**Background**

Farms, forestry crews and relief teams move water, fuel and tools along tracks too narrow or too dangerous for a driven vehicle. A specialist maker that sells through dealers wants an unmanned, remotely driven, four-wheeled load carrier. Dealers repair it in plain workshops, so wear parts must come from ordinary trade stock. The maker is a small welding and sheet-metal shop with two welders and no budget for moulds or press dies.

**Goals**

- Carry 150 kg of cans, bags and small crates, strapped down, on a floor no more than 400 mm above the ground.
- Reach 6 km/h, with 3 kW of rated drive power.
- Climb a 12° dirt track laden without pausing, and hold on 20° with the power off.
- Turn round within 3.3 m.
- Run two hours laden on level dirt.
- Stop within one second of losing its radio signal. People beside it must also be able to stop it.
- When dead, be pushed on level ground by two people.
- Carry a driving camera, radio aerials and a rolled tarpaulin 730 mm long and 120 mm thick, clear of the load.

**Constraints**

- 100 vehicles a year, at a works cost of about 9,000 dollars.
- Fit a covered trailer: 2,400 mm long, 1,450 mm wide and 1,650 mm high.
- Empty mass up to 300 kg.
- Ground clearance at least 150 mm.
- Use the wheel that dealers stock: 500 x 190 mm tyre, 8 inch rim, four M12 studs on a 100 mm circle, 60 mm centre bore.
- 48 V system, to suit the dealers' chargers.
- Outdoor use in rain, mud and dust; electrics to IP54.
- Withstand jolts of twice the laden weight. Whatever people can lean on at the sides and front must take a 400 N push by hand.

The designer's answer:

**What the track asks of the drive**

I budget 225 kg empty. A sum over the pieces comes nearer 259 kg, so the load cases use that: 259 + 150 = 409 kg, or 1,000 N a wheel.

With rolling drag at a tenth of the weight, a 12° climb needs 4,012 N x (0.208 + 0.098) = 1,230 N, or 615 N a side. Holding on 20° needs 4,012 x 0.342 = 1,372 N.

**Turning round in 3.3 m**

Steered front wheels are the obvious alternative. With an 890 mm wheelbase and 35° of lock on the outer wheel, the front corner sweeps a circle of about 4.3 m. Running the two sides against each other turns the vehicle about its middle, and the farthest corner then sweeps 2.9 m. So it steers by skidding, without steering joints.

The price is sideways load on the axles and high torque. If all tyres slide sideways at a grip of 0.7, a laden pivot needs about 0.7 x 4,012 x 0.445 / 1.06 = 1,180 N a side.

There are no springs. At walking pace the tyres take the small bumps, though a wheel can lift on uneven ground.

**Two motors, four driven wheels**

Four hub motors would remove the chains, but need four controllers. When one wheel alone grips, its motor would also have to supply the whole side's torque. Two motors with chains should cost less and send all of a side's torque to whichever wheel grips.

Each side has a 1.5 kW, 48 V brushless motor and a 25:1 planetary gearbox. Chains from 15 to 24 teeth make the whole ratio 40:1.

- Lasting: 4.8 N m x 25 x 0.9 = 108 N m at the drive shaft. Times 1.6, over the 0.25 m tyre radius, that is 690 N a side.
- Peak: 245 N m gives 1,570 N a side. The gearbox is rated for 230 N m lasting and 360 N m peak.
- Speed: 3,000 / 40 = 75 rpm, or 7 km/h.

If one chain takes the whole peak, it pulls 245 N m / 38.2 mm = 6.4 kN. A 10B-1 chain breaks at about 22 kN.

The axle sprockets are stock ones, with a 30 mm hub on one side. A 50 mm hub standing out on both sides of the teeth would fill the seat on the axle but is not a stock size, so slotted rings fill the rest. The hub then bears on 28.5 mm of the key's flank, 2.6 mm high. At the whole peak, 6.4 kN x 60.8 mm = 389 N m at 15 mm radius presses it with 350 MPa. Pressed locally like this, a C45 hub stands about 1.5 times its yield of 305 MPa, or 457.

An 8 N m spring-applied brake on each motor holds 8 x 40 = 320 N m a side, against 171 N m needed on 20°. One ratchet handle under the nose releases both brakes through a Bowden cable.

**Axles that bend at every turn**

Each axle runs in two UCF206 flanged units with their balls 171 mm apart. The wheel's centre overhangs the outer one by 107 mm. In a skid turn the moment there is 1,000 N x 0.107 m + 700 N x 0.25 m = 282 N m. On 30 mm diameter that is 106 MPa, reversed at each revolution.

Keyways, set-screw marks and shoulders raise it locally to an estimated 180 MPa. Plain C45 would endure about 219 MPa, which is too close. Quenched and tempered 42CrMo4 endures about 288 MPa and is turned as sold. A thicker C45 axle would need larger bearings and larger-bored sprockets at every wheel.

The collar has 3 mm fillets on both sides. A bearing ring would ride on such a fillet, so a loose shoulder ring with a wide chamfer bridges it.

**A chain case that is also the frame**

Two 5 mm steel plates on each side, 125 mm apart, carry the bearings, gearbox and idlers. Axles enter through open slots from below with their sprockets already fitted. The drive shaft enters through a 90 mm hole in the outer plate. The plates join 40 mm square lower rails and 30 mm crossmembers, all with 2 mm walls.

At 100 a year, with no dies, almost everything structural is straight tube, sawn and drilled in jigs, or laser-cut sheet. These are MIG-welded, and no tube is bent.

The floor is 2 mm aluminium and the belly pan 3 mm. In steel they would add about 28 kg and leave little of the 300 kg allowance. The pan closes the chassis at 170 mm above ground and ramps up at both ends. The floor lies at 355 mm.

**Seeing and hearing above the load**

A nose frame bolts into the bay and reaches past the front wheels. It carries the camera, the motor controllers and a leaning front frame. That frame and four rear posts hold a light roof for the tarpaulin and the positioning dome. The radio aerial and the small video aerial stand on brackets outside the left posts. On its transmitter, the video aerial would stand just inside the posts from about 720 mm up, in the way of tall loads, so it has a lead. The dome tops out at 1,482 mm, so neither mast has to fold for the trailer.

The posts and the front frame's arms are 25 mm tube. Welded sleeves keep their bolts from crushing them. Slotted shims take up the scatter between welded frames.

**Power, stopping and cables**

Two 24 V, 60 Ah lithium iron phosphate batteries in series hold 2.9 kWh. Each has a 125 A fuse on its plus pole. Battery leads are 25 mm² and controller leads 16 mm². They pass through grommets and sealed glands. A gasketed aluminium box on the floor holds the contactor, fuses and control board.

One stop loop feeds the contactor and brakes. Two stop buttons, the charge socket, the brake release and a radio watchdog can each open it. Charging bypasses the isolator, so the vehicle charges switched off.

**Building and servicing it**

1. Weld and paint the frames, then set the rivet nuts.
2. Bolt in the gear motors, then the drive shafts and axles built up on the bench.
3. Fit idlers and chains. The idlers slide in slots to take up wear.
4. Hang each battery tray on keyholes from below and close the belly pan.
5. Add floor, box, lead guard, nose frame, fenders, posts, front frame and roof, then hubs and wheels.

Chains, sprockets, bearings, drives and most electrics are bought.

**Check against the brief**

- Payload 150 kg: not shown yet; the floor sheet and its crossmembers have to be worked out at twice that weight, with the load spread ahead of and behind the electronics box, which stands near the middle of the floor, and kept off the charge lead and the leads that cross the front floor. A 2 mm steel guard covers the battery leads that rise beside the box, as a chafed one could start a fire. Such a guard is missed for the leads on the front floor, and for the charge lead, which runs along the right wall of the rear floor and then crosses above the steel guard. The front ones climb past the top rails to the controllers; the shape of their guard, and how the leads of the dome and the brake release pass it, have to be worked out. A load all at one end is to be tested. The model has no lashing eyes, and the side panels keep straps from going round the top rails; eyes must be added. Floor height 355 mm: met, but loads must be lifted over the 565 mm top rail.
- Speed 7 km/h and rated power 3 kW: met.
- 12° climb: open. 615 N stands against 690 N a side, or 670 N after about 3% lost in the chains, and the drag is a guess; it must be measured on dirt before release.
- Hold on 20°: met by calculation.
- Turning circle 2.9 m: met. Laden pivots exceed the lasting rating, so they must be short.
- Two hours' running: to be tested. At about 1.1 kW the estimate is 2.6 hours.
- Stop after radio loss: to be tested. Stop buttons: met, one by the controllers and one between the left posts.
- Pushing by two people: to be tested, since the gearboxes turn too.
- Clear of the load: met for the camera, both aerials, dome and tarpaulin. The video aerial's range from outside the post is to be tested.
- Size 2,142 x 1,297 x 1,482 mm: met. Clearance 170 mm: met; the lower pan asked for below must leave 150 mm under the laden vehicle.
- Mass: met at either 225 or 259 kg; to be weighed. The missing guards, the lashing eyes, the stronger fenders and the steel crossbars must stay within the 41 kg that the higher figure leaves.
- Stocked wheel and 48 V: met. Trade wear parts: met, with stock axle sprockets whose keys hold by calculation, 350 MPa against 457.
- IP54: to be tested on the finished vehicle.
- Jolts: met at the axle, 564 N m / 2,651 mm³ = 213 MPa against a yield of 650. The welded frame is to be tested.
- 400 N push: met by calculation at the top rails, nose beams and roof rails; the complete frames and the fenders are to be tested. One upright alone under a top rail sees 400 x 212 / 1,228 = 69 MPa, and a nose beam held only at the bay crossbar 400 x 905 / 3,537 = 102 MPa. The fenders miss it: a push at the rear tip bends the 2 mm sheet at its fold with 400 x 172 / 155 = 444 MPa, against a yield of about 193. They need more brackets, also under their tails, or stiffer sheet first. A roof rail spans 1,472 mm and runs on over both posts. Pressed down at the worst point it sees 0.184 x 400 N x 1,472 mm = 108,300 N mm; over 595 mm³ that is 182 MPa, against a yield of 235. At the rivet-nut holes beside the post, 86,100 N mm over 408 mm³ makes 211 MPa. From the side, the cross tubes share the push between both rails: 91,600 N mm, or 154 MPa.
- Cost: not costed; parts and hours have to be summed against the 9,000 dollars before release. Sawn tube, two motors instead of four, and bought drive parts serve it.

One further trade-off remains: the batteries come out only after the belly pan. A hard blow between the chain plates can push the pan up to the screw heads under the battery trays, about 8 mm above it. The pan must sit lower, beneath steel crossbars that bear on the chain plates and keep it off the batteries, which could catch fire; the bars' size has to be worked out within the 20 mm of spare clearance, less what the laden tyres give. The model that follows has none of these: the lower pan with its crossbars, the missing guards, the lashing eyes and the stronger fenders. Each of them holds up its release.

design.py (build123d, millimetres) builds the pieces and their assembly, and ends with product, the parts list, where each made piece names the folder of its shop programs. Part 1 of 4:

FILE: design.py
"""Unmanned ground carrier: a welded tube chassis on four chain-driven wheels, steered by skidding.

x to the right, y forward, z up; the origin lies on the ground between the wheels.
"""

import cmath
import math
from functools import cache

from build123d import *


UP, DOWN, RIGHT, LEFT, AHEAD, BACK = (0, 0, 1), (0, 0, -1), (1, 0, 0), (-1, 0, 0), (0, 1, 0), (0, -1, 0)
BOTH = (1, -1)  # right, then left
STAND = (Align.CENTER, Align.CENTER, Align.MIN)
HANG = (Align.CENTER, Align.CENTER, Align.MAX)


def sin(degrees):
    return math.sin(math.radians(degrees))


def cos(degrees):
    return math.cos(math.radians(degrees))


# Stock: square tube by its side, and sheet by its thickness
RAIL, BAR, POST, LIGHT = 40, 30, 25, 20
TUBE_WALL = {RAIL: 2, BAR: 2, POST: 2, LIGHT: 1.5}
TUBE_INSIDE_R = 1
SKIN, THIN, SHEET, THICK, HEAT_T, PLATE, EYE_T = 1, 1.5, 2, 3, 4, 5, 8
BEND_R = {SKIN: 1, THIN: 1.5, SHEET: 2, THICK: 4, PLATE: 5}
CLEAR = {3: 3.2, 4: 4.5, 5: 5.5, 6: 6.6, 8: 9, 10: 11}  # clearance holes by thread
VENT_D, VENT_AT = 4, 25  # in tubes that are welded shut
RIVET_NUT_D, RIVET_NUT_L = 9, 14
CLINCH_D, CLINCH_DEPTH = 6.4, 6.5  # blind clinch nut M4
SHIM, SHIM_SIDE = 2, 24  # slotted shims take up the play of nose frame and far frame
ACCESS_D = 15  # holes that pass a screw head or a driver
PLUG_L, PLUG_HEAD = 10, 3

# Wheels
TYRE_D, TYRE_W = 500, 190
TRACK = 1060
WHEELBASE = 890
AXLE_Z, AXLE_Y = TYRE_D / 2, WHEELBASE / 2
LUGS, LUG_H, LUG_W, LUG_SWEEP = 18, 18, 22, 30
RIM_R, RIM_W, RIM_T, RIM_FLANGE_R, RIM_WELL_R = 101.6, 140, 3, 115, 86  # 5.50 x 8 inch rim
DISC_T, DISC_OFFSET = 4, 10
STUD_PCD, STUD_SEAT_D, STUD_L = 100, 12.5, 32  # four M12 x 1.5 on PCD 100
CONE_D, CONE_ANGLE, WHEEL_NUT_H = 14, 60, 16  # the wheel nuts and their seats

# Body
BODY_W, REAR, FRONT = 810, -600, 700
TOP_Z, DECK_Z = 565, 353
SIDE_X, BODY_L = BODY_W / 2, FRONT - REAR
FLOOR_Z, UNDER_Z = DECK_Z + SHEET, DECK_Z - BAR
LOWER_X, TOP_X, UPRIGHT_X = SIDE_X - RAIL / 2, SIDE_X - BAR / 2, SIDE_X - POST / 2
UPRIGHT_H = TOP_Z - BAR - DECK_Z
REAR_BAR_Y, REAR_UPRIGHT_X = REAR + POST / 2, 125
POST_Y = (REAR + BAR / 2, -300)
UPRIGHT_Y = (REAR_BAR_Y, POST_Y[1], 190, FRONT - POST / 2)
BAY_Y, TRAY_Y = 115, 350  # crossmembers each side of the motors and of the batteries
FOOT_Y = (BAY_Y, FRONT - BAR / 2)
CROSS_L = BODY_W - 2 * RAIL
PANEL_L = BODY_L - 10
APRON_Y, APRON_H, APRON_TOP, APRON_FOOT = REAR - 4, 70, 55, 45
BUMPER_Y, BUMPER_Z = -725, DECK_Z - RAIL - LIGHT / 2
APRON_EAR, APRON_EAR_Z = (14, 20), 302  # ears under the lower rails keep fingers out of the chain cases
STUB_LAP = 28
LAMP_X, LAMP_Z, LAMP_PITCH = 285, 326, 64
FITTING_Z = DECK_Z - APRON_H / 2
ISOLATOR_X, ISOLATOR_D, ISOLATOR_PITCH = -75, 40, 54
ISOLATOR_L, ISOLATOR_STUD_L, ISOLATOR_STUD_X = 30, 46, (10, -10)
CHARGE_X, CHARGE_BODY, CHARGE_PITCH = 40, (50, 20), 80
LAMP_LEAD_X, LAMP_LEAD_Z, LAMP_LEAD_D, LAMP_GROMMET_D, BUMPER_TIE_X = (-24, 345), 333, 4, 10, (25, 210)
EYE_D, EYE_R, EYE_REACH, EYE_LAP = 28, 28, 45, (70, 30)
LUG_PLATE, LUG_PITCH = (90, 30), 60
END_BOLT_Y = (50, 80)  # behind the bay crossbar, where a driver reaches them

# Floor
FLOOR_W, FLOOR_REAR = 748, -575
FLOOR_SCREW_X = (-330, -105, 105, 330)
FLOOR_SCREW_Y = (-562, -TRAY_Y, -BAY_Y, TRAY_Y)
GROMMET_D, GROMMET_SLOT = 24, (64, 24)
LOOM_RISE = (240, -515)
RISER_X, MOTOR_SLOT, RELEASE_RISE = 250, (234, 400), (-200, 560)

# Fenders
FENDER_SLOPE, FENDER_W, FENDER_GAP, FENDER_LIP = 10, 245, 8, 16
FENDER_Z, FENDER_Y = TOP_Z - SHEET, (-430, 700)
TAIL_DROP, TAIL_L, TAIL_TIP = 10, 172, 20
NOSE_DROP, NOSE_L, NOSE_R = 30, 75, 40
BRACKET_Y, BRACKET_L, BRACKET_HOLES = (*UPRIGHT_Y[1:3], 630), 225, (80, 190)

# Posts and roof
POST_LEAN, SOCKET_L, SOCKET_BOLTS, POST_GAP = 2, 100, (30, 75), 4
SOCKET_WALL = 1.5  # the posts go in with 2 mm of play, and their bolts draw them against the inner wall
POST_X = TOP_X - (BAR - 2 * SOCKET_WALL - POST) / 2
RUNG_AT = 400
ROOF_Z, ROOF_REAR = 1300, -635
POST_L = (ROOF_Z - THICK - TOP_Z) / cos(POST_LEAN)
ROOF_X = POST_X - POST_L * sin(POST_LEAN)
ROLL_D, ROLL_L, STRAP_X, WEBBING = 120, 730, 205, (25, 1.2)
DOME_X, DOME_D, DOME_H, DOME_REACH, DOME_LUG_W = 95, 100, 42, 70, 40
MAST_D, MAST_L, MAST_THREAD = 16, 140, 15
ANTENNA_AT, ANTENNA_OUT, ANTENNA_BOLTS, ANTENNA_L = 705, 35, (-65, -35), 190
ANTENNA_BRACKET = (40, 80, 55)  # width, leaf, shelf

# Nose frame and far frame
BEAM_X, BEAM_END, BEAM_Z = 280, 1020, TOP_Z - RAIL / 2
NOSE_BAR_Y = 900
LOAD_BAR_L, LOAD_BAR_H = 740, 100  # keeps the load on the front floor
ARM_Y, ARM_RISE, ARM_TAIL, ARM_L, ARM_BOLTS = 975, 20, 40, 430, (-22, 22)
ARM_X = BEAM_X - RAIL / 2 - SHIM - POST / 2
SLEEVE_D = 12  # welded in and the beads dressed off, so that the bolts of arms and posts don't crush the tubes
FAR_BAR_L, FAR_X, FAR_RUNG_AT = 680, (-265, 0, 265), 410
FAR_AT = ARM_L + POST / 2
FAR_RUNG_L, FAR_RUNG_Y = FAR_X[-1] - FAR_X[0] + POST, FAR_AT - (POST + LIGHT) / 2
FAR_L = (ROOF_Z - THICK - BEAM_Z - FAR_AT * sin(ARM_RISE)) / cos(ARM_RISE)
HEAD_Y = ARM_Y + FAR_AT * cos(ARM_RISE) - FAR_L * sin(ARM_RISE)
ROOF_TUBE_Y = [POST_Y[0] + k * (HEAD_Y - POST_Y[0]) / 3 for k in range(3)]

# Belly pan
PAN_Z, PAN_FLAT, PAN_FLANGE, PAN_PLAY, PAN_GAP, PAN_NOTCH = 173, 490, 31, 0.5, 1, 26
PAN_LINE = [(REAR + 2, DECK_Z - APRON_H), (APRON_Y + APRON_FOOT + 4, DECK_Z - APRON_H), (-PAN_FLAT, PAN_Z),
            (PAN_FLAT, PAN_Z), (FRONT - BAR - 5, UNDER_Z), (FRONT, UNDER_Z)]  # (y, z) of its upper face
PAN_LIP_Y = (-580, FOOT_Y[1])
PAN_SCREW_Y, PAN_SCREW_Z = (-180, -90, 90, 180), 189  # between the tyres
DRAIN_D, DRAIN_X, DRAIN_Y = 6, (-380, -220, 0, 220, 380), (-470, 0, 470)

# Chain cases
INNER_X, OUTER_X = 270, SIDE_X - PLATE  # inboard faces of the two chain plates
CASE_W = OUTER_X - INNER_X - PLATE
CASE_TOP, NOTCH_PLAY = 349, 1
INNER_Y, OUTER_Y = (-545, FRONT - BAR), (REAR + 5, 640)  # the plates' ends
TONGUE_Y, TONGUE_H, TONGUE_R = APRON_Y + THICK, APRON_H - 2 * (THICK + NOTCH_PLAY), 5  # ties an inner plate to the apron's web
TONGUE_HOLE_Y = -575  # passes a tail lamp's lead and its plug
AXLE_SLOT_W, SPROCKET_HOLE_D = 42, 90  # the axles go in from below with their sprockets on, the drive shafts from outside
WINDOW, WINDOW_Y, WINDOW_Z = (110, 74), (140, 310), 235
CHAIN_PITCH, CHAIN_LINKS, ROLLER_D, CHAIN_PIN_D = 15.875, 76, 10.16, 5.08  # ISO 606 10B-1
CHAIN_INSIDE, CHAIN_PLATE_T, CHAIN_PLATE_H, CHAIN_W = 9.65, 1.6, 14.7, 19.6
CHAIN_XS = (315, 346)  # the outer chain runs 9 mm from the lower rail, which leaves room for its connecting link
CHAIN_X, CHAIN_GAP = sum(CHAIN_XS) / 2, CHAIN_XS[1] - CHAIN_XS[0]
PINION_TEETH, WHEEL_TEETH, IDLER_TEETH, TOOTH_W = 15, 24, 14, 9
SPROCKET_L, SPROCKET_HUB_L, SPROCKET_HUB_D, SPROCKET_SCREW_AT = 50, 30, 80, 0  # the first length includes the rings at both ends
SPROCKET_FROM = -(CHAIN_GAP + TOOTH_W) / 2  # the toothed end of an axle sprocket
SPROCKET_RINGS = (SPROCKET_L / 2 + SPROCKET_FROM, SPROCKET_L / 2 - SPROCKET_FROM - SPROCKET_HUB_L)
PINION_L, PINION_HUB_D, PINION_SCREW_AT = 30, 57, -33
IDLER_Y, IDLER_Z, IDLER_SLOT = AXLE_Y / 2, 299, (258, 301)  # the slot's two ends: it takes up 21 mm of chain
IDLER_BORE, IDLER_W, IDLER_RING_D = 16.2, 18, 24
IDLER_PIN_D, IDLER_PIN_L, IDLER_THREAD = 16, CASE_W - 1, 20  # shorter than the spacers and the ring that its bolts clamp
IDLER_SPACER_D, IDLER_SPACER_BORE, IDLER_SPACER_L = 22, 16.4, (CHAIN_GAP, CASE_W - IDLER_W - 2 * CHAIN_GAP)
CLIP_Y, CLIP_Z, CLIP_REACH, CLIP_R = (-305, -160, 160, 305), 291, 19, 9  # cable clips on the inner plates

# Bearing units UCF206, axles and hubs
BORE, SHAFT_PLAY, LEAD_IN = 30, 0.02, 1
UNIT_SIDE, UNIT_BOLTS, UNIT_FLANGE, UNIT_H = 108, 83, 13, 40
RING_D, RING_BACK, BALL_Z, BALL_D, BALL_PCD, RING_SCREW_AT = 44, 2, 18, 9.5, 47, 35
KEY_W, KEY_H, KEY_SUNK, KEY_ROOM = 8, 7, 4, 3.3  # DIN 6885 A
SPROCKET_KEY, HUB_KEY, PINION_KEY, GEARBOX_KEY = 45, 56, 36, 90
SHOULDER_R, SHOULDER_CHAMFER, SHOULDER_RING_L = 3, 3.5, 6  # a fillet each side of the axle's collar; the chamfers of hub and shoulder ring clear it
UNIT_END = SIDE_X + UNIT_H
COLLAR_X, AXLE_COLLAR_D, COLLAR_L = UNIT_END + SHOULDER_RING_L, 44, 12
# Collar and circlip hold the shoulder ring, the outer ring, a spacer and the sprocket with its rings between them; the inner ring finds its own place before it is locked
SPACER_D, SPACER_BORE, SPACER_L = 38, 30.4, SIDE_X + RING_BACK - CHAIN_X - SPROCKET_L / 2
CIRCLIP_T, CIRCLIP_PLAY, GROOVE_D, GROOVE_W = 1.5, 0.5, 28.6, 1.6  # DIN 471
GROOVE_AT = COLLAR_X - CHAIN_X + SPROCKET_L / 2 + CIRCLIP_PLAY
THREAD_D, THREAD_PITCH, THREAD_L, RELIEF_D, RELIEF_W = 20, 1.5, 32, 17.6, 3
DRAW = 2  # by which a seat is shorter than what its nut clamps
HUB_X, HUB_L, HUB_D = COLLAR_X + COLLAR_L, 70, 54
HUB_FLANGE_D, HUB_FLANGE_T, PILOT_D, PILOT_PLAY = 130, 12, 60, 0.2
HUB_FACE = TRACK / 2 - DISC_OFFSET - HUB_X
STAND_OUT = 3  # of a shaft's end from its bearing
JOURNAL_L, SEAT_L = COLLAR_X - (INNER_X - UNIT_H) + STAND_OUT, HUB_L - DRAW
OUTPUT_X, PLUG_IN_L = INNER_X + 2, 50
COLLAR_D, PINION_COLLAR_L = 38, CHAIN_GAP - TOOTH_W  # the drive shaft's collar
DRIVE_SHAFT_ENDS = (OUTPUT_X - PLUG_IN_L - CHAIN_X, UNIT_END + STAND_OUT - CHAIN_X)
GEARBOX_KEY_AT, PINION_KEY_AT = DRIVE_SHAFT_ENDS[0] + 4 + GEARBOX_KEY / 2, PINION_COLLAR_L / 2 + 2 + PINION_KEY / 2

# Gear motors
GEAR_RATIO = 25
GEARBOX_D, GEARBOX_L, GEARBOX_PILOT, GEARBOX_PCD = 115, 108, 80, 100
MOTOR_SIDE, MOTOR_L, MOTOR_FLANGE, MOTOR_PILOT, MOTOR_PCD = 130, 100, 12, 110, 145
MOTOR_SHAFT_D, MOTOR_TAIL_D, AIR_GAP_D, STATOR_D, STACK = 19, 15, 76, 112, (-78, -22)
LEAD_Y, LEAD_AT, LEAD_PITCH = 82, -22, 14
BRAKE_D, BRAKE_L, BRAKE_PCD, BRAKE_SOCKET_AT = 104, 42, 90, -10

# Hand release of the brakes: one Bowden cable draws their two levers together
LEVER_AT, LEVER_L, LEVER_W, LEVER_T, LEVER_GAP, LEVER_PIN_D, LEVER_SWING = -28, 88, 12, 6, 3, 6, 10
RELEASE_Y, RELEASE_DROP, RELEASE_SWING, RELEASE_SCREW_Y, RELEASE_BACK = 870, 36, 70, (-45, -70), -92
DRUM_R, DRUM_W, HANDLE_L, HANDLE_W, BOWDEN_D = 25, 10, 130, 12, 5

# Batteries
BATTERY, BATTERY_Y = (295, 195, 150), (BAY_Y + TRAY_Y) / 2
POLE_Y, POLE_Z, POLE_L, POLE_BOSS = 75, 55, 22, (22, 6)
POLE_FUSE_AT, POLE_FUSE_H = (35, 65), 22  # fuses on the plus poles: the main one, and on the rear battery that of the charge lead
PALM_W, PALM_T, BARREL = 16, 3, (12, 32)  # cable lugs M8
BOOT_STRETCH, BOOT_WALL, BOOT_HOOD = 0.04, 1.5, 8
TRAY_W, TRAY_Z, TRAY_LIP, TRAY_SCREW_X, TRAY_SLIDE = 380, 184, 18, (-150, 0, 150), 15
BATTERY_Z = TRAY_Z + THIN
HOLDER_W, HOLDER_FOOT, HOLDER_EAR, HOLDER_PLAY = 40, 32, 20, 0.5
HOLDER_SCREW_X = BATTERY[0] / 2 + 20
PAD, PAD_SQUEEZE = (280, 36, 4), 1

# White box
BOX, BOX_AT = (240, 280, 144), (20, 145)
CORNER_GAP, LID_SKIRT, LID_PLAY, LID_LIFT = 0.5, 22, 0.5, 17  # lifted so far, the lid slides back from under the crossbar
GASKET_T, GASKET_W, GASKET_SQUEEZE = 6, 12, 2
LID_SCREW_Y, LID_SCREW_Z = (-90, 90), 136
MOUNT_D, MOUNT_H, MOUNTS = 20, 15, [(x, y) for x in (-92, 92) for y in (-112, 112)]
PANEL, PANEL_T = (216, 252), 6
PANEL_Z = SHEET + MOUNT_H + PANEL_T
BUS_H, BUS_W, BUS_PITCH, STUD_H, FOOT_T = 30, 20, 32, 17, 4
PLUS_X, MINUS_X = 27, 72
CONTACTOR_Y, SENSOR_Y, FUSE_L, FUSE_APART = (-111, -31), (-12, 26), 51, 30
# Middle and screw holes of each part that stands on the panel
CONTACTOR_AT, CONTACTOR_FEET = (PLUS_X, sum(CONTACTOR_Y) / 2), [(-22, 21), (22, -21)]
FUSE_AT, FUSE_FEET = (PLUS_X, CONTACTOR_Y[1] + BUS_PITCH + FUSE_L / 2), [(-20, -42), (20, 42)]
FUSE_STUDS = [(0, -FUSE_L / 2), *[(k * FUSE_APART / 2, FUSE_L / 2) for k in BOTH]]
SENSOR_AT, SENSOR_FEET = (MINUS_X, sum(SENSOR_Y) / 2), [(20, -11), (20, 11)]
INSULATOR_AT = (MINUS_X, SENSOR_Y[1] + BUS_PITCH)
BLOCK_AT, BLOCK_FEET, BLOCK_FUSE_X = (PLUS_X - BUS_PITCH, CONTACTOR_Y[0]), [(-68, 0), (-18, 0)], (-48, -38)
RESISTOR_AT, RESISTOR_FEET = (PLUS_X, 104), [(-12, -9), (12, 9)]
CONVERTER_AT, CONVERTER_FEET = (-54, 76), [(-43, 0), (43, 0)]
BOARD, BOARD_AT, STANDOFF_H = (90, 130, 1.6), (-60, -26), 10
BOARD_HOLES = [(x, y) for x in (-40, 40) for y in (-60, 0, 60)]
SOCKETS = {"supply": (-24, 55), "stop": (-8, 55), "left brake": (9, 55), "right brake": (24, 55),
           "contactor": (37, 26), "lamps": (37, 12), "precharge": (37, -20), "current": (37, -42),
           "left controller": (-37, 26), "right controller": (-37, 12), "dome": (-37, -28), "radio": (-37, 42)}
BOX_LOW, BOX_MIDDLE, BOX_HIGH = PANEL_Z + BUS_H + 6, 71, 102  # heights of glands and sockets
# Wall, place along it, height. Each socket has a coding or a number of pins of its own
LARGE_GLANDS = {"plus": (RIGHT, CONTACTOR_Y[0], BOX_LOW), "minus": (RIGHT, -78, BOX_LOW), "charge": (RIGHT, -100, BOX_HIGH),
                "left plus": (AHEAD, PLUS_X - FUSE_APART / 2, BOX_LOW), "right plus": (AHEAD, PLUS_X + FUSE_APART / 2, BOX_LOW),
                "left minus": (AHEAD, MINUS_X, BOX_LOW), "right minus": (AHEAD, MINUS_X + FUSE_APART, BOX_LOW)}
BOX_SOCKETS = {"lamps": (RIGHT, -66, BOX_HIGH), "stop": (RIGHT, -32, BOX_HIGH), "radio": (LEFT, -110, BOX_HIGH), "rear stop": (LEFT, -75, BOX_HIGH),
               "right controller": (AHEAD, -20, BOX_HIGH), "left controller": (AHEAD, -55, BOX_HIGH), "dome": (AHEAD, -90, BOX_HIGH),
               "right brake": (AHEAD, -20, BOX_MIDDLE), "left brake": (AHEAD, -55, BOX_MIDDLE), "release": (AHEAD, -90, BOX_MIDDLE)}
GLAND_HOLE_D = 16.5
GUARD, GUARD_AT, GUARD_FOOT = (127, 86, 77), (145, 51), 28  # over the battery leads beside the box
GUARD_SCREWS = [(GUARD_AT[0] + GUARD[0] + 16, GUARD_AT[1] + y) for y in (-25, 25)]
M12_NECK, M12_THREAD, M12_PLUG_L = 3, 9, 38  # round connectors M12 x 1, IEC 61076-2

# Controllers, stop button, radios and camera
HEAT_X, HEAT_Y = (-62, BEAM_X + RAIL / 2), (BAY_Y - RAIL / 2, 330)
HEAT_SCREW_X, HEAT_SCREW_Y = (-40, 150), (170, 300)
CONTROLLER, CONTROLLER_X, CONTROLLER_Y = (145, 180, 42), (178, 18), 230
CONTROLLER_FEET = [(x, y) for x in (-64, 64) for y in (-81, 81)]
TERMINAL_X, TERMINAL_Y, TERMINAL_Z, SIGNAL_X, SIGNAL_Z = (-48, -24, 0, 24, 48), 80, 29, (-36, 36), 13
STOP_AT, STOP_TAB, STOP_HOLE, STOP_DEPTH = (215, 65), 56, 22.5, 45  # 22 mm button, IEC 60947-5-1
RADIO_PLATE, RADIO_PLATE_AT = (325, 157), 8
REAR_STOP_AT = (-85, 195)  # on the radio plate, facing out between the left posts
MODEM, MODEM_AT, VIDEO, VIDEO_AT, RADIO_EAR = (170, 62, 55), (-15, 42), (130, 68, 55), (5, 122), 12
CAMERA, CAMERA_LIFT, CAMERA_SCREW_X = (68, 70, 46), 9, (-18, 18)
DOME_CLIP_X, TIE_AT = 66, FAR_RUNG_AT + 105  # clip and tie of the dome's lead
HOOD, HOOD_LIP, HOOD_SCREW_Y = (96, 100), 14, (-20, 20)


def at(x, y, z, axis=UP, x_dir=None):
    """A place whose own z points along axis. Its own x points up, or to the right if it stands upright."""
    return Plane((x, y, z), x_dir or (RIGHT if axis in (UP, DOWN) else UP), axis).location


def square_tube(side, start=0.0, wall=None):
    """Section of stock tube, at z = start."""
    wall = wall or TUBE_WALL[side]
    with BuildSketch(Plane.XY.offset(start)) as section:
        RectangleRounded(side, side, TUBE_INSIDE_R + wall)
        RectangleRounded(side - 2 * wall, side - 2 * wall, TUBE_INSIDE_R, mode=Mode.SUBTRACT)
    return section.sketch


def on_wall(side, wall, places):
    """Places along one wall of a tube."""
    return [Plane(Vector(wall) * side / 2 + Vector(0, 0, z), z_dir=wall) for z in places]


def mitre(z, angle):
    """A saw cut through a tube's axis at z."""
    return Plane((0, 0, z), z_dir=(sin(angle), 0, cos(angle)))


def folded(plane, thickness, *corners):
    """Section of bent sheet: one face runs through the corners, and the metal lies to the left of it."""
    points = [complex(*corner) for corner in corners]
    ways = [(b - a) / abs(b - a) for a, b in zip(points, points[1:])]
    pairs = list(zip([ways[0], *ways], [*ways, ways[-1]]))
    other = [p + 2j * thickness * (a + b) / abs(a + b) ** 2 for p, (a, b) in zip(points, pairs)]
    with BuildSketch(plane) as section:
        Polygon(*[(p.real, p.imag) for p in points + other[::-1]], align=None)
        for p, q, (a, b) in list(zip(points, other, pairs))[1:-1]:
            inside, outside = (q, p) if (b / a).imag > 0 else (p, q)
            for corner, radius in ((inside, BEND_R[thickness]), (outside, BEND_R[thickness] + thickness)):
                fillet(section.vertices().sort_by_distance((corner.real, corner.imag, 0))[0], radius)
    return section.sketch


def channel(plane, thickness, width, height):
    """Section of a U with these outside sizes."""
    return folded(plane, thickness, (-width / 2, height), (-width / 2, 0), (width / 2, 0), (width / 2, height))


def bend(thickness):
    """What a square bend takes from the flat."""
    return BEND_R[thickness] + thickness


def turned(*corners):
    """Half section (radius, z) of a round piece."""
    with BuildSketch(Plane.XZ) as section:
        Polygon(*corners, align=None)
    return section.sketch


def keyed_bore(diameter, z, width=KEY_W, room=KEY_ROOM):
    """Section of a bore with its keyway toward +x."""
    with BuildSketch(Plane.XY.offset(z)) as section:
        Circle(diameter / 2)
        Rectangle(diameter / 2 + room, width, align=(Align.MIN, Align.CENTER))
    return section.sketch


def key_seat(diameter, z, length):
    """Floor of a keyway in a shaft, on its +x side."""
    with BuildSketch(Plane((diameter / 2 - KEY_SUNK, 0, z), UP, RIGHT)) as floor:
        SlotOverall(length, KEY_W)
    return floor.sketch


def square(side):
    return [(x * side / 2, y * side / 2) for x in BOTH for y in BOTH]


def circle_of(diameter, count, first=0):
    return [(diameter / 2 * cos(first + k * 360 / count), diameter / 2 * sin(first + k * 360 / count)) for k in range(count)]


def shifted(middle, points):
    return [(middle[0] + x, middle[1] + y) for x, y in points]


LOOM_X = FLOOR_SCREW_X[-1] + CLIP_REACH
FOOT_X = [s * BEAM_X + k * LUG_PITCH / 2 for s in BOTH for k in BOTH]
STUDS, MOTOR_HOLES = (circle_of(diameter, 4, 45) for diameter in (STUD_PCD, MOTOR_PCD))
GEARBOX_HOLES, BRAKE_HOLES = circle_of(GEARBOX_PCD, 4), circle_of(BRAKE_PCD, 3)
PANEL_SCREWS = [hole for middle, feet in ((FUSE_AT, FUSE_FEET), (CONTACTOR_AT, CONTACTOR_FEET), (SENSOR_AT, SENSOR_FEET), (BLOCK_AT, BLOCK_FEET),
                                          (RESISTOR_AT, RESISTOR_FEET), (CONVERTER_AT, CONVERTER_FEET)) for hole in shifted(middle, feet)]
RISER_Y = [BOX_AT[1] + LARGE_GLANDS[pole][1] for pole in ("plus", "minus")]
GROMMETS = [LOOM_RISE, RELEASE_RISE]
FLOOR_SLOTS = [*[Pos(s * MOTOR_SLOT[0], MOTOR_SLOT[1]) for s in BOTH], Pos(RISER_X, sum(RISER_Y) / 2) * Rot(0, 0, 90)]  # leads of motors and batteries
APRON_SCREWS = [(x + k * pitch / 2, z) for x, z, pitch in ((LAMP_X, LAMP_Z, LAMP_PITCH), (-LAMP_X, LAMP_Z, LAMP_PITCH),
                (ISOLATOR_X, FITTING_Z, ISOLATOR_PITCH), (CHARGE_X, FITTING_Z, CHARGE_PITCH)) for k in BOTH]
HEAT_SCREWS = [(x, BAY_Y) for x in HEAT_SCREW_X] + [(BEAM_X, y) for y in HEAT_SCREW_Y]
CONTROLLER_SCREWS = [hole for x in CONTROLLER_X for hole in shifted((x, CONTROLLER_Y), CONTROLLER_FEET)]
RADIO_SCREWS = [(u + k * (size[0] / 2 + RADIO_EAR / 2 + 1), v + j * (size[1] / 2 - 10)) for size, (u, v) in ((MODEM, MODEM_AT), (VIDEO, VIDEO_AT)) for k in BOTH for j in BOTH]


def on_box(wall, along, z):
    """A place on the outside of the white box, in the box's own coordinates."""
    return at(wall[0] * BOX[0] / 2, along, z, wall) if wall[0] else at(along, wall[1] * BOX[1] / 2, z, wall)


# ---------------------------------------------------------------- chassis

def make_lower_rail():
    with BuildPart() as rail:
        extrude(square_tube(RAIL), BODY_L)
    return rail.part


def make_rail_cap():
    """Welded all round to a lower rail's rear end, which it holds square, and butted to the apron's web"""
    with BuildPart() as cap:
        with BuildSketch():
            RectangleRounded(RAIL, RAIL, TUBE_INSIDE_R + TUBE_WALL[RAIL])
        extrude(amount=THICK)
    return cap.part


def make_top_rail():
    with BuildPart() as rail:
        extrude(square_tube(BAR), BODY_L)
        with Locations(*on_wall(BAR, RIGHT, [y - REAR for y in END_BOLT_Y])):
            Hole(RIVET_NUT_D / 2, BAR / 2)
    return rail.part


def make_crossmember(above=FLOOR_SCREW_X, below=TRAY_SCREW_X):
    with BuildPart() as member:
        extrude(square_tube(BAR), CROSS_L / 2, both=True)
        with Locations(*on_wall(BAR, RIGHT, above), *on_wall(BAR, LEFT, below)):
            Hole(RIVET_NUT_D / 2, BAR / 2)
    return member.part


def make_foot_crossmember():
    return make_crossmember(above=FOOT_X)


def make_front_crossmember():
    return make_crossmember(above=FOOT_X, below=FLOOR_SCREW_X)


def vented_tube(side, length):
    """A strut that is welded at both ends."""
    with BuildPart() as strut:
        extrude(square_tube(side), length)
        with Locations(*on_wall(side, LEFT, [VENT_AT])):
            Hole(VENT_D / 2, side / 2)
    return strut.part


def make_side_upright():
    return vented_tube(POST, UPRIGHT_H)


def make_rear_upright():
    return vented_tube(LIGHT, TOP_Z - POST - DECK_Z)


def make_rear_bar():
    return vented_tube(POST, BODY_W - 2 * BAR)


def make_inner_stub():
    return vented_tube(LIGHT, APRON_Y - BUMPER_Y - LIGHT / 2)


def make_outer_stub():
    with BuildPart() as stub:
        extrude(square_tube(LIGHT), REAR + STUB_LAP - BUMPER_Y - LIGHT / 2)
    return stub.part


def make_bumper():
    with BuildPart() as bumper:
        extrude(square_tube(LIGHT), SIDE_X, both=True)
    return bumper.part


def make_post_socket():
    with BuildPart() as socket:
        extrude(square_tube(BAR, -BAR, SOCKET_WALL), SOCKET_L + BAR)
        split(bisect_by=mitre(0, POST_LEAN))
        for wall, diameter, places in ((LEFT, CLEAR[8], SOCKET_BOLTS), (RIGHT, ACCESS_D, SOCKET_BOLTS), (RIGHT, VENT_D, [2 * VENT_D])):  # bolts, their heads, drain
            with Locations(*on_wall(BAR, wall, places)):
                Hole(diameter / 2, BAR / 2)
    return socket.part


def make_fender_bracket():
    with BuildPart() as bracket:
        extrude(square_tube(POST, -POST), BRACKET_L + POST)
        split(bisect_by=mitre(POST / 2 * math.tan(math.radians(FENDER_SLOPE)), FENDER_SLOPE))
        with Locations(*on_wall(POST, RIGHT, BRACKET_HOLES)):
            Hole(RIVET_NUT_D / 2, POST / 2)
    return bracket.part


def make_side_panel():
    with BuildPart() as panel:
        with BuildSketch():
            Rectangle(PANEL_L, UPRIGHT_H)
        extrude(amount=SKIN)
    return panel.part


def make_apron():
    """The rear crossmember: a channel that carries lamps, isolator and charge socket. Own y points down from its middle."""
    with BuildPart() as apron:
        extrude(folded(Plane.YZ, THICK, (-APRON_H / 2, APRON_TOP), (-APRON_H / 2, 0), (APRON_H / 2, 0), (APRON_H / 2, APRON_FOOT)), CROSS_L / 2, both=True)
        with BuildSketch():
            with Locations(*[(s * CROSS_L / 2, FITTING_Z - APRON_EAR_Z) for s in BOTH]):
                RectangleRounded(2 * APRON_EAR[0], APRON_EAR[1], THICK)
        extrude(amount=THICK)
        with BuildSketch():
            with Locations(*[(x, FITTING_Z - z) for x, z in APRON_SCREWS]):
                Circle(CLEAR[5] / 2)
            with Locations(*[(s * LAMP_X, FITTING_Z - LAMP_Z) for s in BOTH]):
                Circle(CLEAR[8] / 2)
            with Locations(*[(x, FITTING_Z - LAMP_LEAD_Z) for x in LAMP_LEAD_X]):
                Circle(LAMP_GROMMET_D / 2)
            with Locations((ISOLATOR_X, 0)):
                Circle(ISOLATOR_D / 2 + 0.5)
            with Locations((CHARGE_X, 0)):
                RectangleRounded(CHARGE_BODY[0] + 1, CHARGE_BODY[1] + 1, 3)
        extrude(amount=THICK, mode=Mode.SUBTRACT)
        with Locations(*[at(x, k * APRON_H / 2, y - APRON_Y, (0, k, 0)) for x in FLOOR_SCREW_X for k, y in ((-1, FLOOR_SCREW_Y[0]), (1, PAN_LIP_Y[0]))]):
            Hole(RIVET_NUT_D / 2, THICK)
    return apron.part


def chain_plate(low, top, rear, front):
    """A wall of the chain case, whose lower edge backs the belly pan. Own x points forward, own y up from the ground."""
    with BuildPart() as plate:
        with BuildSketch():
            Polygon(*PAN_LINE, (FRONT, TOP_Z), (PAN_LINE[0][0], TOP_Z), align=None)
            offset(amount=-PAN_GAP, kind=Kind.INTERSECTION)
            with Locations((rear, low)):
                Rectangle(front - rear, top - low, align=(Align.MIN, Align.MIN), mode=Mode.INTERSECT)
            for k in BOTH:
                with Locations((k * AXLE_Y, AXLE_Z / 2)):
                    SlotCenterToCenter(AXLE_Z, AXLE_SLOT_W, rotation=90, mode=Mode.SUBTRACT)
                with Locations(*shifted((k * AXLE_Y, AXLE_Z), square(UNIT_BOLTS))):
                    Circle(CLEAR[10] / 2, mode=Mode.SUBTRACT)
                with Locations((k * IDLER_Y, sum(IDLER_SLOT) / 2)):
                    SlotCenterToCenter(IDLER_SLOT[1] - IDLER_SLOT[0], CLEAR[10], rotation=90, mode=Mode.SUBTRACT)
        extrude(amount=PLATE)
    return plate.part


def make_outer_chain_plate():
    with BuildPart() as plate:
        add(chain_plate(PAN_Z + BEND_R[THICK], DECK_Z - RAIL, *OUTER_Y))
        with BuildSketch():
            with Locations((0, AXLE_Z)):
                Circle(SPROCKET_HOLE_D / 2)
                for turn in (0, 90):  # a straight driver reaches the gearbox's screws
                    SlotCenterToCenter(GEARBOX_PCD, CLEAR[10], rotation=turn)
            with Locations(*shifted((0, AXLE_Z), square(UNIT_BOLTS))):
                Circle(CLEAR[10] / 2)
        extrude(amount=PLATE, mode=Mode.SUBTRACT)
        with Locations(*[(y, PAN_SCREW_Z) for y in PAN_SCREW_Y]):  # tapped M6
            Hole(6 / 2)
    return plate.part


def make_inner_chain_plate():
    with BuildPart() as plate:
        add(chain_plate(PAN_Z, CASE_TOP, *INNER_Y))
        with BuildSketch():
            with Locations((TONGUE_Y, FITTING_Z)):
                RectangleRounded(INNER_Y[0] - TONGUE_Y + 2 * TONGUE_R, TONGUE_H, TONGUE_R, align=(Align.MIN, Align.CENTER))
        extrude(amount=PLATE)
        fillet(plate.edges().filter_by(Axis.Z).sort_by_distance((INNER_Y[0], FITTING_Z - TONGUE_H / 2, 0))[0], TONGUE_R)
        with BuildSketch():
            with Locations((TONGUE_HOLE_Y, LAMP_Z)):
                Circle(GROMMET_D / 2)
            with Locations((0, AXLE_Z)):
                Circle(GEARBOX_PILOT / 2 + 0.2)
            with Locations(*shifted((0, AXLE_Z), GEARBOX_HOLES)):
                Circle(CLEAR[10] / 2)
            with Locations(*[(k * y, WINDOW_Z) for k in BOTH for y in WINDOW_Y]):
                RectangleRounded(*WINDOW, 15)
            with Locations(*[(k * y, UNDER_Z) for k in BOTH for y in (BAY_Y, TRAY_Y)]):  # notches for the crossmembers
                Rectangle(BAR + NOTCH_PLAY, BAR, align=(Align.CENTER, Align.MIN))
        extrude(amount=PLATE, mode=Mode.SUBTRACT)
        with Locations(*[(y, CLIP_Z) for y in CLIP_Y]):  # tapped M5
            Hole(5 / 2)
    return plate.part


def make_towing_eye():
    """Its tail is welded all round to the side of a lower rail, and pulls along it. The origin lies at the rail's front end."""
    length, width = EYE_LAP
    with BuildPart() as eye:
        with BuildSketch() as outline:
            with Locations((EYE_REACH, 0)):
                Circle(EYE_R)
            with Locations((-length, 0)):
                Rectangle(length + EYE_REACH, width, align=(Align.MIN, Align.CENTER))
            fillet(outline.vertices().filter_by_position(Axis.X, -length, EYE_REACH), width / 3)
            with Locations((EYE_REACH, 0)):
                Circle(EYE_D / 2, mode=Mode.SUBTRACT)
        extrude(amount=EYE_T)
    return eye.part


def make_bolt_plate():
    with BuildPart() as plate:
        with BuildSketch():
            RectangleRounded(*LUG_PLATE, 4)
            with GridLocations(LUG_PITCH, 0, 2, 1):
                Circle(CLEAR[8] / 2, mode=Mode.SUBTRACT)
        extrude(amount=THICK)
    return plate.part


def make_end_plate():
    """Closes the bay crossbar and reaches back from it. Own x points forward, own y up from the crossbar's axis."""
    rear = END_BOLT_Y[0] - BAY_Y - LUG_PLATE[1] / 2
    with BuildPart() as plate:
        with BuildSketch():
            with Locations((rear, 0)):
                RectangleRounded(RAIL / 2 - rear, RAIL, TUBE_INSIDE_R + TUBE_WALL[RAIL], align=(Align.MIN, Align.CENTER))
            with Locations(*[(y - BAY_Y, (RAIL - BAR) / 2) for y in END_BOLT_Y]):
                Circle(CLEAR[8] / 2, mode=Mode.SUBTRACT)
        extrude(amount=THICK)
    return plate.part


def make_shim():
    """Drops over a bolt that is started already, and hangs on it. Own x points up."""
    with BuildPart() as shim:
        with BuildSketch():
            RectangleRounded(SHIM_SIDE, SHIM_SIDE, 2)
            with Locations((-SHIM_SIDE / 2, 0)):
                SlotCenterToCenter(SHIM_SIDE, CLEAR[8], mode=Mode.SUBTRACT)
        extrude(amount=SHIM)
    return shim.part


def make_dome_lug():
    """The origin lies under the mast."""
    with BuildPart() as lug:
        with BuildSketch():
            with Locations((0, DOME_LUG_W / 2)):
                RectangleRounded(DOME_LUG_W, DOME_REACH + DOME_LUG_W / 2 + LIGHT / 4, 4, align=(Align.CENTER, Align.MAX))
            Circle(CLEAR[6] / 2, mode=Mode.SUBTRACT)
        extrude(amount=PLATE)
    return lug.part


# ---------------------------------------------------------------- nose frame, far frame, posts and roof

def make_bay_crossbar():
    with BuildPart() as bar:
        extrude(square_tube(RAIL), SIDE_X - BAR - SHIM - THICK, both=True)
        with Locations(*on_wall(RAIL, RIGHT, HEAT_SCREW_X)):
            Hole(RIVET_NUT_D / 2, RAIL / 2)
        with Locations(*on_wall(RAIL, RIGHT, FOOT_X)):  # over the foot bolts
            Hole(ACCESS_D / 2)
    return bar.part


def nose_beam(wall, rivet_nuts):
    start = BAY_Y + RAIL / 2
    with BuildPart() as beam:
        extrude(square_tube(RAIL), BEAM_END - start)
        with Locations(*[at(k * sin(ARM_RISE), 0, ARM_Y - start + k * cos(ARM_RISE), AHEAD) for k in ARM_BOLTS]):
            Hole(SLEEVE_D / 2)
        with Locations(*on_wall(RAIL, wall, [y - start for y in rivet_nuts])):
            Hole(RIVET_NUT_D / 2, RAIL / 2)
    return beam.part


def make_right_beam():
    return nose_beam(RIGHT, HEAT_SCREW_Y)


def make_left_beam():
    return nose_beam(LEFT, [RELEASE_Y + y for y in RELEASE_SCREW_Y])


def make_load_bar():
    with BuildPart() as bar:
        extrude(square_tube(LIGHT), LOAD_BAR_L / 2, both=True)
    return bar.part


def make_nose_crossbar():
    with BuildPart() as bar:
        extrude(square_tube(RAIL), BEAM_X - RAIL / 2, both=True)
        with Locations(*on_wall(RAIL, RIGHT, [*CAMERA_SCREW_X, DOME_CLIP_X])):
            Hole(RIVET_NUT_D / 2, RAIL / 2)
    return bar.part


def make_bay_upright():
    return vented_tube(BAR, TOP_Z - RAIL - FLOOR_Z - THICK)


def make_far_arm():
    with BuildPart() as arm:
        extrude(square_tube(POST, -ARM_TAIL), ARM_TAIL + ARM_L)
        with Locations(*on_wall(POST, AHEAD, ARM_BOLTS)):
            Hole(SLEEVE_D / 2)
    return arm.part


def sleeve(length):
    with BuildPart() as tube:
        Cylinder(SLEEVE_D / 2, length, align=HANG)
        Hole(CLEAR[8] / 2)
    return tube.part


def make_long_sleeve():
    return sleeve(RAIL)


def make_short_sleeve():
    return sleeve(POST)


def make_far_crossbar():
    with BuildPart() as bar:
        extrude(square_tube(POST), FAR_BAR_L / 2, both=True)
    return bar.part


def make_far_upright():
    with BuildPart() as upright:
        extrude(square_tube(POST, POST / 2), FAR_L + POST)
        split(bisect_by=mitre(FAR_L, ARM_RISE), keep=Keep.BOTTOM)
        with Locations(*on_wall(POST, RIGHT, [POST / 2 + VENT_AT])):
            Hole(VENT_D / 2, POST / 2)
    return upright.part


def make_far_rung():
    with BuildPart() as rung:
        extrude(square_tube(LIGHT), FAR_RUNG_L / 2, both=True)
    return rung.part


def make_post(antenna_bolts=()):
    with BuildPart() as post:
        extrude(square_tube(POST, POST_GAP), POST_L + POST)
        split(bisect_by=mitre(POST_L, POST_LEAN), keep=Keep.BOTTOM)
        with Locations(*on_wall(POST, RIGHT, SOCKET_BOLTS)):
            Hole(SLEEVE_D / 2)
        if antenna_bolts:
            with Locations(*on_wall(POST, RIGHT, [ANTENNA_AT + z for z in antenna_bolts])):
                Hole(RIVET_NUT_D / 2, POST / 2)
    return post.part


def make_antenna_post():
    return make_post(ANTENNA_BOLTS)


def make_post_rung():
    return vented_tube(LIGHT, POST_Y[1] - POST_Y[0] - POST)


def make_roof_rail():
    with BuildPart() as rail:
        extrude(square_tube(LIGHT), HEAD_Y + LIGHT / 2 - ROOF_REAR)
        with Locations(*on_wall(LIGHT, LEFT, [y - ROOF_REAR + k * LUG_PITCH / 2 for y in POST_Y for k in BOTH])):
            Hole(RIVET_NUT_D / 2, LIGHT / 2)
    return rail.part


def make_roof_tube():
    return vented_tube(LIGHT, 2 * ROOF_X - LIGHT)


def make_roof_head_tube():
    with BuildPart() as tube:
        extrude(square_tube(LIGHT), ROOF_X - LIGHT / 2, both=True)
        with Locations(*on_wall(LIGHT, LEFT, [x + k * LUG_PITCH / 2 for x in FAR_X for k in BOTH])):
            Hole(RIVET_NUT_D / 2, LIGHT / 2)
    return tube.part


# ---------------------------------------------------------------- floor, fenders, belly pan and trays

def make_floor():
    with BuildPart() as floor:
        with BuildSketch():
            with Locations((0, (FLOOR_REAR + FRONT) / 2)):
                RectangleRounded(FLOOR_W, FRONT - FLOOR_REAR, 5)
            with Locations(*[(x, y) for x in FLOOR_SCREW_X for y in FLOOR_SCREW_Y], *[(x, y) for x in FOOT_X for y in FOOT_Y]):
                Circle(CLEAR[8] / 2, mode=Mode.SUBTRACT)
            with Locations(*shifted(BOX_AT, MOUNTS), *GUARD_SCREWS):
                Circle(RIVET_NUT_D / 2, mode=Mode.SUBTRACT)
            with Locations(*GROMMETS):
                Circle(GROMMET_D / 2, mode=Mode.SUBTRACT)
            with Locations(*FLOOR_SLOTS):
                SlotOverall(*GROMMET_SLOT, mode=Mode.SUBTRACT)
        extrude(amount=SHEET)
    return floor.part


def make_right_fender():
    """Own x runs down the slope from the top rail."""
    rear, front = FENDER_Y
    edge = FENDER_W - bend(SHEET)
    with BuildPart() as fender:
        extrude(folded(Plane.YZ.offset(FENDER_GAP), SHEET, (rear - TAIL_L * cos(TAIL_DROP), -TAIL_L * sin(TAIL_DROP)), (rear, 0), (front, 0),
                       (front + NOSE_L * cos(NOSE_DROP), -NOSE_L * sin(NOSE_DROP))), edge - FENDER_GAP, dir=RIGHT)
        extrude(folded(Plane.XZ.offset(-rear - bend(SHEET)), SHEET, (FENDER_GAP, 0), (FENDER_W, 0), (FENDER_W + FENDER_LIP * sin(FENDER_SLOPE), -FENDER_LIP * cos(FENDER_SLOPE))),
                front - rear - 2 * bend(SHEET), dir=AHEAD)
        with BuildSketch(Plane((0, rear, 0), RIGHT, (0, -sin(TAIL_DROP), cos(TAIL_DROP)))):  # the tail tapers toward the body
            Polygon((edge, -TAIL_TIP), (FENDER_GAP + TAIL_TIP, -TAIL_L), (edge, -TAIL_L), align=None)
        extrude(amount=2 * SHEET, both=True, mode=Mode.SUBTRACT)
        fillet(fender.edges().filter_by_position(Axis.X, edge - 0.1, edge + 0.1).sort_by(Axis.Y)[-1], NOSE_R)
        with Locations(*[(x, y) for x in BRACKET_HOLES for y in BRACKET_Y]):
            Hole(CLEAR[8] / 2)
    return fender.part


def make_left_fender():
    with BuildPart() as fender:
        add(make_right_fender())
        mirror(about=Plane.YZ, mode=Mode.REPLACE)
    return fender.part


def make_belly_pan():
    """Closes the chassis from below, and slides over what it meets on a ramp at each end. The origin lies under its middle."""
    low, half = PAN_Z - THICK, SIDE_X + PAN_PLAY + THICK
    foot, crest = (Vector(0, y, z - low) for y, z in PAN_LINE[3:5])  # of the front ramp
    with BuildPart() as belly:
        extrude(folded(Plane.YZ, THICK, *[(y, z - low) for y, z in PAN_LINE[::-1]]), half - bend(THICK), both=True)
        extrude(channel(Plane.XZ, THICK, 2 * half, THICK + PAN_FLANGE), PAN_FLAT - 2 * THICK, both=True)
        with BuildSketch(Plane.YZ):  # room for the bearing units
            with Locations(*[(y, AXLE_Z - low) for y in (-AXLE_Y, 0, AXLE_Y)]):
                RectangleRounded(UNIT_SIDE + 2 * THICK, UNIT_SIDE + 2 * THICK, PLATE)
        extrude(amount=half, both=True, mode=Mode.SUBTRACT)
        with BuildSketch(Plane(crest, RIGHT, Vector(RIGHT).cross(crest - foot))):  # room for the lower rails
            with Locations(*[(s * LOWER_X, -PAN_NOTCH) for s in BOTH]):
                RectangleRounded(RAIL + 2 * THICK, PAN_NOTCH + RAIL, THICK, align=(Align.CENTER, Align.MIN))
        extrude(amount=BAR, both=True, mode=Mode.SUBTRACT)
        with Locations(*[at(0, y, PAN_SCREW_Z - low, RIGHT) for y in PAN_SCREW_Y], *[(x, y) for x in FLOOR_SCREW_X for y in PAN_LIP_Y]):
            Hole(CLEAR[8] / 2)
        with Locations(*[(x, y) for x in DRAIN_X for y in DRAIN_Y]):
            Hole(DRAIN_D / 2)
    return belly.part


def make_battery_tray():
    """Hangs one battery between two crossmembers, on keyholes that hold it while its screws are loose; its open corners drain it."""
    wall, top = (TRAY_Y - BAY_Y - BAR) / 2, UNDER_Z - TRAY_Z - THIN
    with BuildPart() as tray:
        extrude(folded(Plane.YZ, THIN, (-wall - BAR, top), (-wall, top), (-wall, 0), (wall, 0), (wall, top), (wall + BAR, top)), TRAY_W / 2 - bend(THIN), both=True)
        extrude(channel(Plane.XZ, THIN, TRAY_W, TRAY_LIP), wall - 2 * bend(THIN), both=True)
        with BuildSketch(Plane.XY.offset(top)):
            for k in BOTH:
                with Locations(*[(x + TRAY_SLIDE / 2, k * (wall + BAR / 2)) for x in TRAY_SCREW_X]):
                    SlotCenterToCenter(TRAY_SLIDE, CLEAR[8])
                with Locations(*[(x + TRAY_SLIDE, k * (wall + BAR / 2)) for x in TRAY_SCREW_X]):
                    Circle(ACCESS_D / 2)
        extrude(amount=THIN, mode=Mode.SUBTRACT)
        with Locations(*[(s * HOLDER_SCREW_X, 0) for s in BOTH]):
            Hole(CLEAR[6] / 2)
    return tray.part


def make_battery_holder():
    """A hat over the battery with an ear ahead and behind. The origin lies under its crown."""
    leg, ear = BATTERY[0] / 2 + HOLDER_PLAY, BATTERY[1] / 2 + HOLDER_PLAY
    drop = BATTERY[2] + PAD[2] - PAD_SQUEEZE
    with BuildPart() as holder:
        extrude(folded(Plane.XZ, THIN, (-leg - HOLDER_FOOT, -drop), (-leg, -drop), (-leg, 0), (leg, 0), (leg, -drop), (leg + HOLDER_FOOT, -drop)), HOLDER_W / 2, both=True)
        extrude(folded(Plane.YZ, THIN, (-ear, -HOLDER_EAR), (-ear, 0), (ear, 0), (ear, -HOLDER_EAR)), HOLDER_W / 2, both=True)
        with Locations(*[(s * HOLDER_SCREW_X, 0) for s in BOTH]):
            Hole(CLEAR[6] / 2)
    return holder.part


def make_battery_pad():
    with BuildPart() as pad:
        with BuildSketch():
            RectangleRounded(*PAD[:2], 5)
        extrude(amount=PAD[2])
    return pad.part

# ---------------------------------------------------------------- axles, hubs, drive shafts and idlers

def make_axle():
    """Of bar that is sold quenched and tempered. The origin lies on the face of the collar that bears on the shoulder ring."""
    r, c, shoulder = (BORE - SHAFT_PLAY) / 2, LEAD_IN, COLLAR_L + SEAT_L
    collar, tip = AXLE_COLLAR_D / 2, shoulder + THREAD_L
    with BuildPart() as axle:
        revolve(turned((0, -JOURNAL_L), (r - c, -JOURNAL_L), (r, c - JOURNAL_L), (r, 0), (collar - c / 2, 0), (collar, c / 2), (collar, COLLAR_L - c / 2),
                       (collar - c / 2, COLLAR_L), (r, COLLAR_L), (r, shoulder - c), (r - c, shoulder), (RELIEF_D / 2, shoulder), (RELIEF_D / 2, shoulder + RELIEF_W),
                       (THREAD_D / 2, shoulder + RELIEF_W), (THREAD_D / 2, tip - THREAD_PITCH), (THREAD_D / 2 - THREAD_PITCH, tip), (0, tip)))
        fillet(axle.edges().filter_by(GeomType.CIRCLE).filter_by_position(Axis.Z, -c, COLLAR_L + c).group_by(SortBy.RADIUS)[0], SHOULDER_R)
        with BuildSketch(Plane.XY.offset(-GROOVE_AT)):
            Circle(BORE)
            Circle(GROOVE_D / 2, mode=Mode.SUBTRACT)
        extrude(amount=-GROOVE_W, mode=Mode.SUBTRACT)
        extrude(key_seat(BORE, CHAIN_X - COLLAR_X, SPROCKET_KEY), KEY_H, mode=Mode.SUBTRACT)
        extrude(key_seat(BORE, COLLAR_L + SEAT_L / 2, HUB_KEY), KEY_H, mode=Mode.SUBTRACT)
    return axle.part


def spacer(diameter, bore, length):
    with BuildPart() as tube:
        Cylinder(diameter / 2, length, align=STAND)
        Hole(bore / 2)
        chamfer(tube.edges().filter_by(GeomType.CIRCLE), LEAD_IN / 2)
    return tube.part


def make_axle_spacer():
    return spacer(SPACER_D, SPACER_BORE, SPACER_L)


def sprocket_ring(length):
    """Fills the rest of an axle sprocket's seat. Its slot passes the key."""
    with BuildPart() as ring:
        Cylinder(AXLE_COLLAR_D / 2, length, align=STAND)
        extrude(keyed_bore(SPACER_BORE, 0, KEY_W + 0.4), length, mode=Mode.SUBTRACT)
    return ring.part


def make_short_sprocket_ring():
    return sprocket_ring(SPROCKET_RINGS[0])


def make_long_sprocket_ring():
    return sprocket_ring(SPROCKET_RINGS[1])


def make_shoulder_ring():
    """Bridges the collar's fillet and gives the outer bearing a square face. Its wide mouth lies against the collar."""
    with BuildPart() as ring:
        add(spacer(AXLE_COLLAR_D, SPACER_BORE, SHOULDER_RING_L))
        with Locations((0, 0, SHOULDER_RING_L)):
            CounterSinkHole(SPACER_BORE / 2, SPACER_BORE / 2 + SHOULDER_CHAMFER, counter_sink_angle=90)
    return ring.part


def make_short_idler_spacer():
    return spacer(IDLER_SPACER_D, IDLER_SPACER_BORE, IDLER_SPACER_L[0])


def make_long_idler_spacer():
    return spacer(IDLER_SPACER_D, IDLER_SPACER_BORE, IDLER_SPACER_L[1])


def make_wheel_hub():
    back, pilot, c = HUB_FACE - HUB_FLANGE_T, (PILOT_D - PILOT_PLAY) / 2, LEAD_IN
    with BuildPart() as hub:
        revolve(turned((BORE / 2 + SHOULDER_CHAMFER, 0), (HUB_D / 2 - c, 0), (HUB_D / 2, c), (HUB_D / 2, back - 4 * c), (HUB_D / 2 + 4 * c, back), (HUB_FLANGE_D / 2 - c, back),
                       (HUB_FLANGE_D / 2, back + c), (HUB_FLANGE_D / 2, HUB_FACE - c), (HUB_FLANGE_D / 2 - c, HUB_FACE), (pilot, HUB_FACE), (pilot, HUB_L - c),
                       (pilot - c, HUB_L), (BORE / 2, HUB_L), (BORE / 2, SHOULDER_CHAMFER)))
        extrude(keyed_bore(BORE, 0), HUB_L, mode=Mode.SUBTRACT)
        with Locations(*STUDS):
            Hole(STUD_SEAT_D / 2)
    return hub.part


def make_drive_shaft():
    """Its inner end bottoms in the gearbox's output, and its collar sets both chain lines. The origin lies in the middle of the collar."""
    r, c, (inner, outer) = (BORE - SHAFT_PLAY) / 2, LEAD_IN, DRIVE_SHAFT_ENDS
    with BuildPart() as shaft:
        revolve(turned((0, inner), (r - c, inner), (r, inner + c), (r, outer - c), (r - c, outer), (0, outer)))
        Cylinder(COLLAR_D / 2, PINION_COLLAR_L)
        chamfer(shaft.edges().filter_by(GeomType.CIRCLE).group_by(SortBy.RADIUS)[-1], c / 2)
        extrude(key_seat(BORE, GEARBOX_KEY_AT, GEARBOX_KEY), KEY_H, mode=Mode.SUBTRACT)
        extrude(key_seat(BORE, PINION_KEY_AT, PINION_KEY), KEY_H, mode=Mode.SUBTRACT)
    return shaft.part


def tapped_rod(diameter, length, thread, depth):
    """A rod with a blind thread in each end."""
    with BuildPart() as rod:
        Cylinder(diameter / 2, length, align=STAND)
        chamfer(rod.edges().filter_by(GeomType.CIRCLE), LEAD_IN / 2)
        with Locations(at(0, 0, 0, DOWN), at(0, 0, length)):
            Hole(thread / 2, depth)
            Hole(tap_drill(thread) / 2, depth + thread / 2)
    return rod.part


def tap_drill(thread):
    return {3: 2.5, 4: 3.3, 5: 4.2, 6: 5, 10: 8.5}[thread]


def make_idler_pin():
    return tapped_rod(IDLER_PIN_D, IDLER_PIN_L, 10, IDLER_THREAD)


def make_dome_mast():
    return tapped_rod(MAST_D, MAST_L, 6, MAST_THREAD)


# ---------------------------------------------------------------- white box, plates and brackets

def pan(width, length, height):
    """Four walls folded up from one sheet; the end walls reach over the side walls, and the corners stay open."""
    b = bend(SHEET)
    with BuildPart() as shell:
        extrude(channel(Plane.XZ, SHEET, width, height), length / 2 - b, both=True)
        extrude(channel(Plane.YZ, SHEET, length, height), width / 2 - b, both=True)
        with BuildSketch(Plane.XY.offset(b + SHEET)):
            with GridLocations(0, length - SHEET, 1, 2):
                Rectangle(width, SHEET)
            with GridLocations(width - SHEET, 0, 2, 1):
                Rectangle(SHEET, length - 2 * SHEET - 2 * CORNER_GAP)
        extrude(amount=height - b - SHEET)
    return shell.part


BOX_INLETS = {**LARGE_GLANDS, **BOX_SOCKETS}


def make_electronics_box():
    """Floor and sides; the end walls are welded in."""
    with BuildPart() as box:
        extrude(channel(Plane.XZ, SHEET, BOX[0], BOX[2]), BOX[1] / 2, both=True)
        with Locations(*[on_box(*inlet) for inlet in BOX_INLETS.values() if inlet[0] != AHEAD]):
            Hole(GLAND_HOLE_D / 2, SHEET)
        with Locations(*[on_box(wall, y, LID_SCREW_Z) for wall in (RIGHT, LEFT) for y in LID_SCREW_Y]):
            Hole(CLINCH_D / 2, SHEET)
        with Locations(*MOUNTS):
            Hole(CLEAR[6] / 2, SHEET)
    return box.part


def make_box_rear_wall():
    """Own y points up from the box's underside."""
    with BuildPart() as wall:
        with BuildSketch() as outline:
            with Locations((0, SHEET)):
                Rectangle(BOX[0] - 2 * SHEET, BOX[2] - SHEET, align=(Align.CENTER, Align.MIN))
            fillet(outline.vertices().group_by(Axis.Y)[0], BEND_R[SHEET])
        extrude(amount=SHEET)
    return wall.part


def make_box_front_wall():
    with BuildPart() as wall:
        add(make_box_rear_wall())
        with Locations(*[(x, z) for side, x, z in BOX_INLETS.values() if side == AHEAD]):
            Hole(GLAND_HOLE_D / 2)
    return wall.part


LID = (BOX[0] + 2 * (SHEET + LID_PLAY), BOX[1] + 2 * (SHEET + LID_PLAY))
LID_Z = BOX[2] + GASKET_T - GASKET_SQUEEZE + SHEET


def make_box_lid():
    """Its open corners lie outside the gasket."""
    with BuildPart() as lid:
        add(pan(*LID, LID_SKIRT))
        with Locations(*[at(0, y, LID_Z - LID_SCREW_Z, RIGHT) for y in LID_SCREW_Y]):
            Hole(CLEAR[4] / 2)
    return lid.part


def make_lid_gasket():
    width, length = BOX[:2]
    with BuildPart() as gasket:
        with BuildSketch():
            Rectangle(width, length)
            RectangleRounded(width - 2 * GASKET_W, length - 2 * GASKET_W, 5, mode=Mode.SUBTRACT)
        extrude(amount=GASKET_T)
    return gasket.part


def make_lead_guard():
    """Open toward the white box. The origin lies on the floor, in the middle of its open side."""
    wall, half, top = GUARD[0] - SHEET, GUARD[1] / 2 - SHEET, GUARD[2] - SHEET
    with BuildPart() as guard:
        extrude(folded(Plane.XZ, SHEET, (0, top), (wall, top), (wall, 0), (wall + GUARD_FOOT, 0)), half + SHEET - bend(SHEET), both=True)
        extrude(folded(Plane.YZ, SHEET, (-half, 0), (-half, top), (half, top), (half, 0)), wall + SHEET - bend(SHEET), dir=RIGHT)
        with Locations(*[(x - GUARD_AT[0], y - GUARD_AT[1]) for x, y in GUARD_SCREWS]):
            Hole(CLEAR[8] / 2)
    return guard.part


def make_mounting_panel():
    with BuildPart() as panel:
        with BuildSketch():
            RectangleRounded(*PANEL, 8)
            with Locations(*MOUNTS):
                Circle(CLEAR[6] / 2, mode=Mode.SUBTRACT)
        extrude(amount=PANEL_T)
        for thread, holes in ((3, shifted(BOARD_AT, BOARD_HOLES)), (4, PANEL_SCREWS), (6, [INSULATOR_AT])):  # tapped
            with Locations(*holes):
                Hole(thread / 2)
    return panel.part


def make_busbar():
    with BuildPart() as bar:
        with BuildSketch():
            RectangleRounded(BUS_W, BUS_PITCH + BUS_W, 3)
            with GridLocations(0, BUS_PITCH, 1, 2):
                Circle(CLEAR[8] / 2, mode=Mode.SUBTRACT)
        extrude(amount=THICK)
    return bar.part
